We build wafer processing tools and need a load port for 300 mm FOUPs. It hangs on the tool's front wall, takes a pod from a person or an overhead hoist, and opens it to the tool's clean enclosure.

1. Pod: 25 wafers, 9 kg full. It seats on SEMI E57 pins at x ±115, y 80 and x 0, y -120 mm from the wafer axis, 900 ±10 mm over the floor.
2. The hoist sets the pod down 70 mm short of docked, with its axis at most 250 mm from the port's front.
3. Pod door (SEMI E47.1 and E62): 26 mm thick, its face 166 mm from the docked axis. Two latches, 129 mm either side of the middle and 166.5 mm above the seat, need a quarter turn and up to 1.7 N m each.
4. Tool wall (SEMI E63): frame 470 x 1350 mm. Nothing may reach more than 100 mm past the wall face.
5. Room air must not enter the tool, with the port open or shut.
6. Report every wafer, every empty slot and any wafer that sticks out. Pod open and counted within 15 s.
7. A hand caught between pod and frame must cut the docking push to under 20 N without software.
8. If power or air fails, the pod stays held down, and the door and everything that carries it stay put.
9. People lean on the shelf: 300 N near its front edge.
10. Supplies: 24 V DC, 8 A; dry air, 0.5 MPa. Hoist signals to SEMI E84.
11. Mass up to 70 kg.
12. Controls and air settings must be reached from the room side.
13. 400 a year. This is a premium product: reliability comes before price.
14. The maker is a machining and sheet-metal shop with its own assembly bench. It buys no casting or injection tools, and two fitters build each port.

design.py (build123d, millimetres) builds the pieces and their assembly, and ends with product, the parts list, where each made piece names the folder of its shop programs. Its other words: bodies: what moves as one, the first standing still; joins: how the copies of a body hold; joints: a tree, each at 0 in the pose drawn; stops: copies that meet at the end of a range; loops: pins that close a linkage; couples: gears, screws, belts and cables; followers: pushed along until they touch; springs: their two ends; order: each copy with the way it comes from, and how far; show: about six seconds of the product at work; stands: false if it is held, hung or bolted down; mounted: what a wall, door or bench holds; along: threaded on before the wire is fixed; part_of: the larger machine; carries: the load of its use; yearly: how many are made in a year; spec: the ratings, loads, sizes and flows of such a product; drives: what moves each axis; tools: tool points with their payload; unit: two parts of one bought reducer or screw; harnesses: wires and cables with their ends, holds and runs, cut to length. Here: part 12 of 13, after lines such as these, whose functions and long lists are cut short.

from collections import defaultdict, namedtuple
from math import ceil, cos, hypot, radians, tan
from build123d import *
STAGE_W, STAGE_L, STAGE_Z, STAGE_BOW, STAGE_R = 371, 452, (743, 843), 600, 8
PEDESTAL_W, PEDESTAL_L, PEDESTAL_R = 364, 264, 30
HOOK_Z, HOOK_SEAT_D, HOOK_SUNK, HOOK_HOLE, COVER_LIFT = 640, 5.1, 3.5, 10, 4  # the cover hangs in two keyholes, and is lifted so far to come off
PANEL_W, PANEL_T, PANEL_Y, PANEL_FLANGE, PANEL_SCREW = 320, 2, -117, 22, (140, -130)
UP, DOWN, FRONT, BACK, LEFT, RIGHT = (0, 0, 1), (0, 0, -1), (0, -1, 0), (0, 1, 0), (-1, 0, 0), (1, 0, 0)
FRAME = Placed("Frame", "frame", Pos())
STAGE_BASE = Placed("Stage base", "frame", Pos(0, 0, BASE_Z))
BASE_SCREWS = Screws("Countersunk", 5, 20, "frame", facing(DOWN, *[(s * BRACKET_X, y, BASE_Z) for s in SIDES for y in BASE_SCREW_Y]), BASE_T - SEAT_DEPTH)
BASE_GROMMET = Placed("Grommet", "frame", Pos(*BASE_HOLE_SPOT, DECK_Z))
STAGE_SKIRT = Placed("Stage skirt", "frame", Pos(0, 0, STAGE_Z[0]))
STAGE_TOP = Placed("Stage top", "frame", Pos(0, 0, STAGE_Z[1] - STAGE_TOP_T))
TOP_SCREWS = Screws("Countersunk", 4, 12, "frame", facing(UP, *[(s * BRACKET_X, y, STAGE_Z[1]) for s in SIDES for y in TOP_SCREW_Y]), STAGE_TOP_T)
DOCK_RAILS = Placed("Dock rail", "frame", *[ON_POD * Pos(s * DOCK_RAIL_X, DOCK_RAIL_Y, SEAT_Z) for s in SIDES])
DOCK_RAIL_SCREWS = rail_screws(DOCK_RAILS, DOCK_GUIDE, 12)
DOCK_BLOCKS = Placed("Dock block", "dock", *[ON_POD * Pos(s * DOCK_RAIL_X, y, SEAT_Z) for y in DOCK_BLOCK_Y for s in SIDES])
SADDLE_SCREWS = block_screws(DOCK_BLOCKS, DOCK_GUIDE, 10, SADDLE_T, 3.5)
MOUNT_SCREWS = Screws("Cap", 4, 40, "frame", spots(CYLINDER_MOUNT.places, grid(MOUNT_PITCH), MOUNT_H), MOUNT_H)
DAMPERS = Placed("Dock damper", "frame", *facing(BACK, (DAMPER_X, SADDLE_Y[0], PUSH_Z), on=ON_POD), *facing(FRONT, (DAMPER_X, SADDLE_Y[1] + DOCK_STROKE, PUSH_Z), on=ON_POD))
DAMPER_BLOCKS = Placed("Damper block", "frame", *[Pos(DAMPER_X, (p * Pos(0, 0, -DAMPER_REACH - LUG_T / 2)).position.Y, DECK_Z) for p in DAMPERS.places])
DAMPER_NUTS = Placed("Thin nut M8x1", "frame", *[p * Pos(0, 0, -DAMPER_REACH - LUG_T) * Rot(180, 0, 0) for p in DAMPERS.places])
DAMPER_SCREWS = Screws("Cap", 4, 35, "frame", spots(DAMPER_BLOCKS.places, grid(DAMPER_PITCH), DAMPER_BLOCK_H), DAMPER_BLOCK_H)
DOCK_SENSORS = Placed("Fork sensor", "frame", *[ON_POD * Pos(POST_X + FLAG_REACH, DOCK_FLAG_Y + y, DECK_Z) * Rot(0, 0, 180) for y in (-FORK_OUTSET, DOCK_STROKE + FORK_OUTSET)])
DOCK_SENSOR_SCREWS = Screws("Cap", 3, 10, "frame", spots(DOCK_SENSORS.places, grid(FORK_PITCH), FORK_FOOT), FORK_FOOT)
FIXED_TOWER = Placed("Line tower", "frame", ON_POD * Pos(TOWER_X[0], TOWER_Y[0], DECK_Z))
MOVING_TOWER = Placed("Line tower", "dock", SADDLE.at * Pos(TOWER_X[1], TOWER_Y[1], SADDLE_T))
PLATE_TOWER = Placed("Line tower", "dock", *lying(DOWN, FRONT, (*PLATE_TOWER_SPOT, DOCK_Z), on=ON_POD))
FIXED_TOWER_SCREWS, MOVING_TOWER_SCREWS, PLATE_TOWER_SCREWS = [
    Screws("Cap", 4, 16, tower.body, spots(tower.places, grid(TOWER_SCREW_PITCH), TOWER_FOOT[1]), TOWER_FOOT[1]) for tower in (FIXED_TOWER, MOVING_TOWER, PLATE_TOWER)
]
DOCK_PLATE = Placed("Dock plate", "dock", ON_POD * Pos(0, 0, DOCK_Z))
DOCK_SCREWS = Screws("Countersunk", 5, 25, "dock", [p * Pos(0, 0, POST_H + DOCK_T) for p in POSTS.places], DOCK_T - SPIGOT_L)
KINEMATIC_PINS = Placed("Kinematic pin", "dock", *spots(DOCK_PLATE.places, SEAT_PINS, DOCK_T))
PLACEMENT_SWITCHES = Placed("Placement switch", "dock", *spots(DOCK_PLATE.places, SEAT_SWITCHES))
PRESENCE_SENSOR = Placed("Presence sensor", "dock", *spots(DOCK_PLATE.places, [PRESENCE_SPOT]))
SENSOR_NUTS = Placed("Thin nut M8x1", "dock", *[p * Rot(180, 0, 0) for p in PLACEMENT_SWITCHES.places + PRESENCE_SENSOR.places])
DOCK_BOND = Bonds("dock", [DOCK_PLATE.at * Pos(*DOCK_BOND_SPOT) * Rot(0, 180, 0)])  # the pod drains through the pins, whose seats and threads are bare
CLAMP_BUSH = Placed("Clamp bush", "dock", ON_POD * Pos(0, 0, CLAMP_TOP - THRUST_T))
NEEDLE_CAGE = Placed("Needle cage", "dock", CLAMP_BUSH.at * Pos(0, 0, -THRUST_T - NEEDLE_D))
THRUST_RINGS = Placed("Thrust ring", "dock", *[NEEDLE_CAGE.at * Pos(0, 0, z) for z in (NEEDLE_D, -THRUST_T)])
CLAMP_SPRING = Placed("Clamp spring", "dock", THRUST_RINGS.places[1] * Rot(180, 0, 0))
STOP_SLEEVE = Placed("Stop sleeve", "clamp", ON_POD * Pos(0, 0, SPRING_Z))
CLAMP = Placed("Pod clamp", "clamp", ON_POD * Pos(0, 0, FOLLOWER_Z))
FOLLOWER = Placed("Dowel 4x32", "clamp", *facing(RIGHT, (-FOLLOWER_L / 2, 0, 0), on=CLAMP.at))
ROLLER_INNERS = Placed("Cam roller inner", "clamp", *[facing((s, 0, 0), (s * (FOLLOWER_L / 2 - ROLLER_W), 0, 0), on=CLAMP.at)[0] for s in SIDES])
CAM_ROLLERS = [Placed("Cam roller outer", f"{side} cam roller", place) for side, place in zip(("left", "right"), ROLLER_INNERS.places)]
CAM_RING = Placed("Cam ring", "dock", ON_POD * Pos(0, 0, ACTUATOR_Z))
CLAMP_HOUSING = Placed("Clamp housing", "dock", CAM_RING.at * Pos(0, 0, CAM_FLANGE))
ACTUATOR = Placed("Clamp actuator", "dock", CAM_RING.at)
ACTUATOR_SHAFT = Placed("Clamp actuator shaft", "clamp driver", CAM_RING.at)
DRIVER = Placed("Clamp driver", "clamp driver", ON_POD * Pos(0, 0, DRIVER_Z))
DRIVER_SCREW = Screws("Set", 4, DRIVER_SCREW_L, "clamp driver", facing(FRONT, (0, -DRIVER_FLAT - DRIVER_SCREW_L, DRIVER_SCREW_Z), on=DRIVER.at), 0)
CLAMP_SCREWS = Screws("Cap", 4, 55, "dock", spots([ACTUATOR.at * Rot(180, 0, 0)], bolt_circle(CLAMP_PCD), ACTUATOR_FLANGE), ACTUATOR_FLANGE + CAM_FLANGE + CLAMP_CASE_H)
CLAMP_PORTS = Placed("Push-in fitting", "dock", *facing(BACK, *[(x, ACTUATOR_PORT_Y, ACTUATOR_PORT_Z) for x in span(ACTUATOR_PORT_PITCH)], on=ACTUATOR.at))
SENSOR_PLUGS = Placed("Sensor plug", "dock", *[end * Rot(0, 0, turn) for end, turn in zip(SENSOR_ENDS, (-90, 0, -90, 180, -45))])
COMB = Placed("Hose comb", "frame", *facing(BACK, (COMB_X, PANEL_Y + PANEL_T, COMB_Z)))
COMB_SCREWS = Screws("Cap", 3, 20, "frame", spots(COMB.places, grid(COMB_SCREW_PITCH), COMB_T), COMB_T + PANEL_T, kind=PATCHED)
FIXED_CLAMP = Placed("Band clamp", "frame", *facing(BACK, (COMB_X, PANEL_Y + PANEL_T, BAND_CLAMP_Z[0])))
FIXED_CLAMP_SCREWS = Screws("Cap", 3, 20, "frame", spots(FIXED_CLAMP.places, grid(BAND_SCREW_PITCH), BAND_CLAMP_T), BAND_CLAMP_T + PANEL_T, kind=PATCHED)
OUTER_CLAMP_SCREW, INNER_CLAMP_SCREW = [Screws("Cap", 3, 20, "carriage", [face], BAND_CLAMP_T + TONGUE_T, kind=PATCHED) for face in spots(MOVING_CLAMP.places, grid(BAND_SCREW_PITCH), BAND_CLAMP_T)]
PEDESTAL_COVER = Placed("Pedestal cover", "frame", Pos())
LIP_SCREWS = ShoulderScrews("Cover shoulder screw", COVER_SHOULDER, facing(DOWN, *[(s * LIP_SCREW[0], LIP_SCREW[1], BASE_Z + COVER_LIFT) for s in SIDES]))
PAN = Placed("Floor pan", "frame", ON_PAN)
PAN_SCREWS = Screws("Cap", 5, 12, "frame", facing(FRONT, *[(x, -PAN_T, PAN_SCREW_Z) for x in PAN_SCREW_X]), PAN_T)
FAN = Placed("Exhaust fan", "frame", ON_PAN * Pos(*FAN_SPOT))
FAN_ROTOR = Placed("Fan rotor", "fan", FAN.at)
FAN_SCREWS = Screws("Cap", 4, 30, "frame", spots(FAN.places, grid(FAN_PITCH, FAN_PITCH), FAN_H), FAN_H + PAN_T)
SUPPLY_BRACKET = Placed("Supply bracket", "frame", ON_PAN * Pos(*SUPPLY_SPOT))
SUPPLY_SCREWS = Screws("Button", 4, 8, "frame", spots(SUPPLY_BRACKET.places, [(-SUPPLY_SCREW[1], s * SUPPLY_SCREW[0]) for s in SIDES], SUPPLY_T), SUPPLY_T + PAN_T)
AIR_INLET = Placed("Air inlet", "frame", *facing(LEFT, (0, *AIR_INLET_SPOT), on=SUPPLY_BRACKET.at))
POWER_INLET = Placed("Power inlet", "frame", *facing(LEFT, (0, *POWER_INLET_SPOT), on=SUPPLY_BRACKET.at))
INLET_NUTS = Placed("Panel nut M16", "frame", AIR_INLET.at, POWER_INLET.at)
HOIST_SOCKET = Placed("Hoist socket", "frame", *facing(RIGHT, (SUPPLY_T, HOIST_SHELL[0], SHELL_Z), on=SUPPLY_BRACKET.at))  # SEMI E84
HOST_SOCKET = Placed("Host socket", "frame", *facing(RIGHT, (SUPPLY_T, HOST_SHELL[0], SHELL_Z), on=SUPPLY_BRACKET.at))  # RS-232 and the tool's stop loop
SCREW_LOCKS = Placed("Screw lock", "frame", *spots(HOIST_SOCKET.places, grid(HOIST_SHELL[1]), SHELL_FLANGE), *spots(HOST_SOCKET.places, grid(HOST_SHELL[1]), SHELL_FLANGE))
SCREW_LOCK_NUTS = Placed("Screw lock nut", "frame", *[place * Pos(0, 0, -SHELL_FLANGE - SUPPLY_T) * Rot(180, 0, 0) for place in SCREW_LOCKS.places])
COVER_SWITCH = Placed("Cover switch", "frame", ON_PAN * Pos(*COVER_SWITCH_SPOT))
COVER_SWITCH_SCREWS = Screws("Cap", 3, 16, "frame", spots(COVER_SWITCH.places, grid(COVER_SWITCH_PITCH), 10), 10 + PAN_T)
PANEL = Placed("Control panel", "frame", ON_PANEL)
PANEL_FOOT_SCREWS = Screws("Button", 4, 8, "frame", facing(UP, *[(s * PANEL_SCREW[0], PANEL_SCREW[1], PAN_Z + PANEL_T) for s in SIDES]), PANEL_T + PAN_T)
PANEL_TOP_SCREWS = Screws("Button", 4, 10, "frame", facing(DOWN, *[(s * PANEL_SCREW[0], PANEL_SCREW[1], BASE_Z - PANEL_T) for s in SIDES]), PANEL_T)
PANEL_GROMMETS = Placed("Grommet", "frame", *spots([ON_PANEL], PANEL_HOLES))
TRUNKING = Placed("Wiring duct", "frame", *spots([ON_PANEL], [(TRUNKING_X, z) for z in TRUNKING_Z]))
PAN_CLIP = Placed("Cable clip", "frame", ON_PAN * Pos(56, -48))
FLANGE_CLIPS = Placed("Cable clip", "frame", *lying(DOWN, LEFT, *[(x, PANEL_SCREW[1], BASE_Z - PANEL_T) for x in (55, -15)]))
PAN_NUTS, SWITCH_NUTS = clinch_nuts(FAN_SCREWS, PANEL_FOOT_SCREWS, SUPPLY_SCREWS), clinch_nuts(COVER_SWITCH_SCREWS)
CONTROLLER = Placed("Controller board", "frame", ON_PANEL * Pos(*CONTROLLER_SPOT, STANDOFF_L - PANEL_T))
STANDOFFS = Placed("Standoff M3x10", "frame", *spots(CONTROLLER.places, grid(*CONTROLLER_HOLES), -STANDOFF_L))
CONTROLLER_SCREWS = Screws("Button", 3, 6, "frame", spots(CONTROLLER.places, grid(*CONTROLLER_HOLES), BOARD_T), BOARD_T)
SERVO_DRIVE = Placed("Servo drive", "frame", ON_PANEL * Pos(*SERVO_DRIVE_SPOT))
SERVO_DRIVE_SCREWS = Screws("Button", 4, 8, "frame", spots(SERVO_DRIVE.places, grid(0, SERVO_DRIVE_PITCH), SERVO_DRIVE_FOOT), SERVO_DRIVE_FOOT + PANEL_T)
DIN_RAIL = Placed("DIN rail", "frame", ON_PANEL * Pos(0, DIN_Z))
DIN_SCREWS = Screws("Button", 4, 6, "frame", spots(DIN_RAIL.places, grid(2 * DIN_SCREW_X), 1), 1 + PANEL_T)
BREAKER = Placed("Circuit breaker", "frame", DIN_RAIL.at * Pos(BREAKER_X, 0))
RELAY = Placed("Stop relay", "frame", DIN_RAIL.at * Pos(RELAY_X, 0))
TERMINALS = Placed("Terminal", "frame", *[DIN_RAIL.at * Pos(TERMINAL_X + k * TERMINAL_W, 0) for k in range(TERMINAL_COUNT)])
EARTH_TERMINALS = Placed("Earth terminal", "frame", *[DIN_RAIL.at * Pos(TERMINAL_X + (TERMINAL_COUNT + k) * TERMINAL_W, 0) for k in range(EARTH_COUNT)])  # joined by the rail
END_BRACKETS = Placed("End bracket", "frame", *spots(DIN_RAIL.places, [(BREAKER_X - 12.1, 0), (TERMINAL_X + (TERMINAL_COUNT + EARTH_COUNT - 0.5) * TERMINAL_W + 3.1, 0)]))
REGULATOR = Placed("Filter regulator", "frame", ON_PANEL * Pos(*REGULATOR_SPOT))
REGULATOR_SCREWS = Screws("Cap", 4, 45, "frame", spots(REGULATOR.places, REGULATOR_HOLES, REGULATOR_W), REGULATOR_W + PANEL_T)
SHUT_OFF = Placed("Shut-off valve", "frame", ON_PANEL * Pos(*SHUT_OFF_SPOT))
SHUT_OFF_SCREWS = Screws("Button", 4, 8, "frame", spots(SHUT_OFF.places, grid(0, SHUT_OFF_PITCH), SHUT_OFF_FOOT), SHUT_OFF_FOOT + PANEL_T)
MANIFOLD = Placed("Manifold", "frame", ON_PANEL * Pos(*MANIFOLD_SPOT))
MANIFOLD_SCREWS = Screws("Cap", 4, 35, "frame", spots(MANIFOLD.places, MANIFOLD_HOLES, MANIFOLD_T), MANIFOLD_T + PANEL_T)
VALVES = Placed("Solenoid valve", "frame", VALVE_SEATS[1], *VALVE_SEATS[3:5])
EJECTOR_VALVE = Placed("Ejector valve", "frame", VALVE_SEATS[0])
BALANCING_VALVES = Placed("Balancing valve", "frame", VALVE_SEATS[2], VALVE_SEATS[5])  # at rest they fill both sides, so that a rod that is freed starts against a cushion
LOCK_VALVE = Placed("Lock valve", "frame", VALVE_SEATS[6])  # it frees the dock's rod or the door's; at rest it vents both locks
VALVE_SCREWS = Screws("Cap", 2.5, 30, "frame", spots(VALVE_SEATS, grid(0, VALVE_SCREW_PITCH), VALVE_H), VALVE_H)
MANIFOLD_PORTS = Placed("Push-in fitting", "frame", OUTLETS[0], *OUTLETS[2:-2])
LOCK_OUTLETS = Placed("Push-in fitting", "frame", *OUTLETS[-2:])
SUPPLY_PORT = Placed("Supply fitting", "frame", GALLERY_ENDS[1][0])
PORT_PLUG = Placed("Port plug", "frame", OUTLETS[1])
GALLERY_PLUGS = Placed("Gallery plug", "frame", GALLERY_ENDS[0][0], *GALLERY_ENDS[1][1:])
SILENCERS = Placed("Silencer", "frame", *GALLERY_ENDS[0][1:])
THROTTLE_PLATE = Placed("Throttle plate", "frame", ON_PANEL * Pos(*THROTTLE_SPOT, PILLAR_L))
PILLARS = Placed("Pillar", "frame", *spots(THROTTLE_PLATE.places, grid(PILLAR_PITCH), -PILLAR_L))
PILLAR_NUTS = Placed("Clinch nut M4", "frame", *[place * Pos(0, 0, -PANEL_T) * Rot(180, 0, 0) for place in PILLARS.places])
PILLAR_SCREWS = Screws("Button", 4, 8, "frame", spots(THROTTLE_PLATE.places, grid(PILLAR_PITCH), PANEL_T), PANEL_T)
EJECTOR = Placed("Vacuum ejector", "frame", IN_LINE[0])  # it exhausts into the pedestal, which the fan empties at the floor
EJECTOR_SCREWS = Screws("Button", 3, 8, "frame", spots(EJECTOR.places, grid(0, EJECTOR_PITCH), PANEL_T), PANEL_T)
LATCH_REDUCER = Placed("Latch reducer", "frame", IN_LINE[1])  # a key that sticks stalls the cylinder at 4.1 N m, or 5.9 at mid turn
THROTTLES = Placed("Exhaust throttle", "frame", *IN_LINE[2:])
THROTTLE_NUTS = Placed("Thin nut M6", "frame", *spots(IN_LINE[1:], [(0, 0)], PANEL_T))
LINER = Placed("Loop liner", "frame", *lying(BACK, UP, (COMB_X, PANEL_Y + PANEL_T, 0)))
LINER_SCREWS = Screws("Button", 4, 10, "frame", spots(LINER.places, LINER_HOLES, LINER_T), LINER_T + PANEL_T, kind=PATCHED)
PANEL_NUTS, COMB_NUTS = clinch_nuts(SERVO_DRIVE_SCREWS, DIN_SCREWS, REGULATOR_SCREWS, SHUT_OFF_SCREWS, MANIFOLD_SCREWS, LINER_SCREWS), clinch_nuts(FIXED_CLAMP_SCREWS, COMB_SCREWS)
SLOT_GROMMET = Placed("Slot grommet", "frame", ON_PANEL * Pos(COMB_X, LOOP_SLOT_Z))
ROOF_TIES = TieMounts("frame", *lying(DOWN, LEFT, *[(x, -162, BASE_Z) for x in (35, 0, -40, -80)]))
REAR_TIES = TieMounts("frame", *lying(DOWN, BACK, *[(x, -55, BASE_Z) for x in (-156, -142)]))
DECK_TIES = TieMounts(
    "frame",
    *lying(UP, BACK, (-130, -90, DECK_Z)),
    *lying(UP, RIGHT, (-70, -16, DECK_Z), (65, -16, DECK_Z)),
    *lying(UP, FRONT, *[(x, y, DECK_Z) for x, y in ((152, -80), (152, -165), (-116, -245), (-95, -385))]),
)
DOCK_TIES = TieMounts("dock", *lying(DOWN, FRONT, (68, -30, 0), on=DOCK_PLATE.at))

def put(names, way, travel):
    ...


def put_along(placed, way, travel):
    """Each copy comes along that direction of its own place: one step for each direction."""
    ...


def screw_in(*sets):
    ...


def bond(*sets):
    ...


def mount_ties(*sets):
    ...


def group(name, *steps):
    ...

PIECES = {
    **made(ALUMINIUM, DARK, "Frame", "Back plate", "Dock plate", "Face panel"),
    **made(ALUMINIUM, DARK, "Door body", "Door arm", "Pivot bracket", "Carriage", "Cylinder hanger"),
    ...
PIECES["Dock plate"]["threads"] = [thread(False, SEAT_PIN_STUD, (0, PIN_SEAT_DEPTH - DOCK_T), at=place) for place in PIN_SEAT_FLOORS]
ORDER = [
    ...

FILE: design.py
    group(
        "stage",
        put(STAGE_BASE, UP, 10),
        put(DOCK_RAILS + DOCK_SENSORS + BASE_GROMMET, UP, 10),
        *mount_ties(DECK_TIES, REAR_TIES),
        *screw_in(DOCK_RAIL_SCREWS, DOCK_SENSOR_SCREWS),
        put(DOCK_BLOCKS, FRONT, 170),
        put(["@saddle"], UP, 40),
        *screw_in(SADDLE_SCREWS),
        put(["@dock cylinder"], FRONT, 170),
        put(DAMPER_BLOCKS + FIXED_TOWER + MOVING_TOWER, UP, 40),
        *screw_in(MOUNT_SCREWS, DAMPER_SCREWS, FIXED_TOWER_SCREWS, MOVING_TOWER_SCREWS),
        *put_along(DAMPERS, DOWN, 30),
        *put_along(DAMPER_NUTS, UP, 20),
    ),
    put(["@stage"], FRONT, 470),
    *screw_in(BASE_SCREWS),
    group("floor pan", put(PAN, UP, 10), put(PAN_NUTS + SWITCH_NUTS, DOWN, 30), put(PAN_CLIP, UP, 10), put(FAN + FAN_ROTOR, UP, 10), *screw_in(FAN_SCREWS)),
    put(["@floor pan"], FRONT, 40),
    *screw_in(PAN_SCREWS),
    group(
        "valve block",
        put(MANIFOLD, UP, 10),
        *[step for fittings in (PORT_PLUG, GALLERY_PLUGS, MANIFOLD_PORTS, LOCK_OUTLETS, SUPPLY_PORT, SILENCERS, EJECTOR_VALVE, VALVES, BALANCING_VALVES, LOCK_VALVE) for step in put_along(fittings, UP, 35)],
        *screw_in(VALVE_SCREWS),
    ),
    group(
        "throttles",
        put(THROTTLE_PLATE, UP, 10),
        put(EJECTOR + LATCH_REDUCER + THROTTLES, BACK, 25),
        put(THROTTLE_NUTS, FRONT, 20),
        *screw_in(EJECTOR_SCREWS),
    ),
    group("switchgear", put(DIN_RAIL, UP, 10), *[put([name], RIGHT, 160) for name in END_BRACKETS[:1] + BREAKER + RELAY + TERMINALS + EARTH_TERMINALS + END_BRACKETS[1:]]),
    group(
        "control panel",
        put(PANEL, UP, 10),
        *put_along(PANEL_NUTS, UP, 10),
        put(STANDOFFS + PILLAR_NUTS, BACK, 15),
        put(COMB_NUTS, FRONT, 10),
        put(LINER, BACK, 10),
        put(COMB, BACK, 10),
        put(PANEL_GROMMETS + SLOT_GROMMET + TRUNKING + PILLARS, FRONT, 15),
        put(FLANGE_CLIPS, DOWN, 10),
        put(CONTROLLER + SERVO_DRIVE + REGULATOR + SHUT_OFF, FRONT, 30),
        put(["@valve block"], FRONT, 30),
        put(["@throttles"], FRONT, 40),
        put(["@switchgear"], FRONT, 30),
        *screw_in(LINER_SCREWS, COMB_SCREWS, CONTROLLER_SCREWS, SERVO_DRIVE_SCREWS, REGULATOR_SCREWS, SHUT_OFF_SCREWS, MANIFOLD_SCREWS, PILLAR_SCREWS, DIN_SCREWS),
        put(FIXED_CLAMP, BACK, 10),
        *screw_in(FIXED_CLAMP_SCREWS),
    ),
    {"put": ["@control panel"], "path": [[0, -170, 0], [0, 0, -10], [0, -PEDESTAL_L, 0]]},
    *screw_in(PANEL_FOOT_SCREWS),
    *mount_ties(ROOF_TIES),
    {"put": PANEL_TOP_SCREWS, "path": [[0, 0, -20], [0, -STAGE_L, 0]]},
    {"put": OUTER_CLAMP_SCREW, "path": [[0, -30, 0], [-PANEL_W / 2, 0, 0]]},
    group(
        "sockets",
        put(SUPPLY_BRACKET, UP, 10),
        put(AIR_INLET + POWER_INLET + HOIST_SOCKET + HOST_SOCKET, RIGHT, 30),
        put(SCREW_LOCKS, RIGHT, 15),
        put(INLET_NUTS + SCREW_LOCK_NUTS, LEFT, 30),
    ),
    put(["@sockets"], UP, 20),
    put(COVER_SWITCH, UP, 20),
    *screw_in(SUPPLY_SCREWS, COVER_SWITCH_SCREWS),
    group("stage housing", put(STAGE_SKIRT, UP, 10), put(STAGE_TOP, UP, 10)),
    put(["@stage housing"], UP, 120),
    *screw_in(TOP_SCREWS),
    group(
        "clamp drive",
        put(ACTUATOR + ACTUATOR_SHAFT, UP, 10),
        put(DRIVER, UP, 15),
        *screw_in(DRIVER_SCREW),
        put(CAM_RING, UP, 30),
        put(CLAMP_HOUSING, UP, 40),
        *put_along(CLAMP_PORTS, UP, 10),
    ),

    group(
        "dock plate",
        put(DOCK_PLATE, UP, 10),
        put(KINEMATIC_PINS, UP, 20),
        put(CLAMP_BUSH, DOWN, 20),
        put(CLAMP, UP, 55),
        *[put(piece, DOWN, 40) for piece in (THRUST_RINGS[:1], NEEDLE_CAGE, THRUST_RINGS[1:], CLAMP_SPRING, STOP_SLEEVE)],
        put(FOLLOWER, RIGHT, 35),
        *[put([inner, *outer], way, 10) for inner, outer, way in zip(ROLLER_INNERS, CAM_ROLLERS, (LEFT, RIGHT))],
        put(PLACEMENT_SWITCHES + PRESENCE_SENSOR, DOWN, 30),
        put(SENSOR_NUTS, DOWN, 25),
        put(["@clamp drive"], DOWN, 40),
        *screw_in(CLAMP_SCREWS),
        *bond(DOCK_BOND),
        *mount_ties(DOCK_TIES),
        put(PLATE_TOWER, DOWN, 20),
        *screw_in(PLATE_TOWER_SCREWS),
        *put_along(SENSOR_PLUGS, UP, 10),
    ),
    put(["@dock plate"], UP, 90),
    *screw_in(DOCK_SCREWS),
    {"put": PEDESTAL_COVER, "path": [[0, 0, COVER_LIFT - 0.2], [0, -8, 0], [0, 0, -12], [0, -PEDESTAL_L - 12, 0]]},
    *screw_in(LIP_SCREWS),
]

product = {
    "name": "300 mm FOUP load port",
    "yearly": 400,
    "part_of": "wafer processing tool",
    "stands": False,  # it is clamped to the tool's wall; until then it hangs on its lifting eyes or is held in a dolly
    "mounted": FRAME,
    "pieces": PIECES,
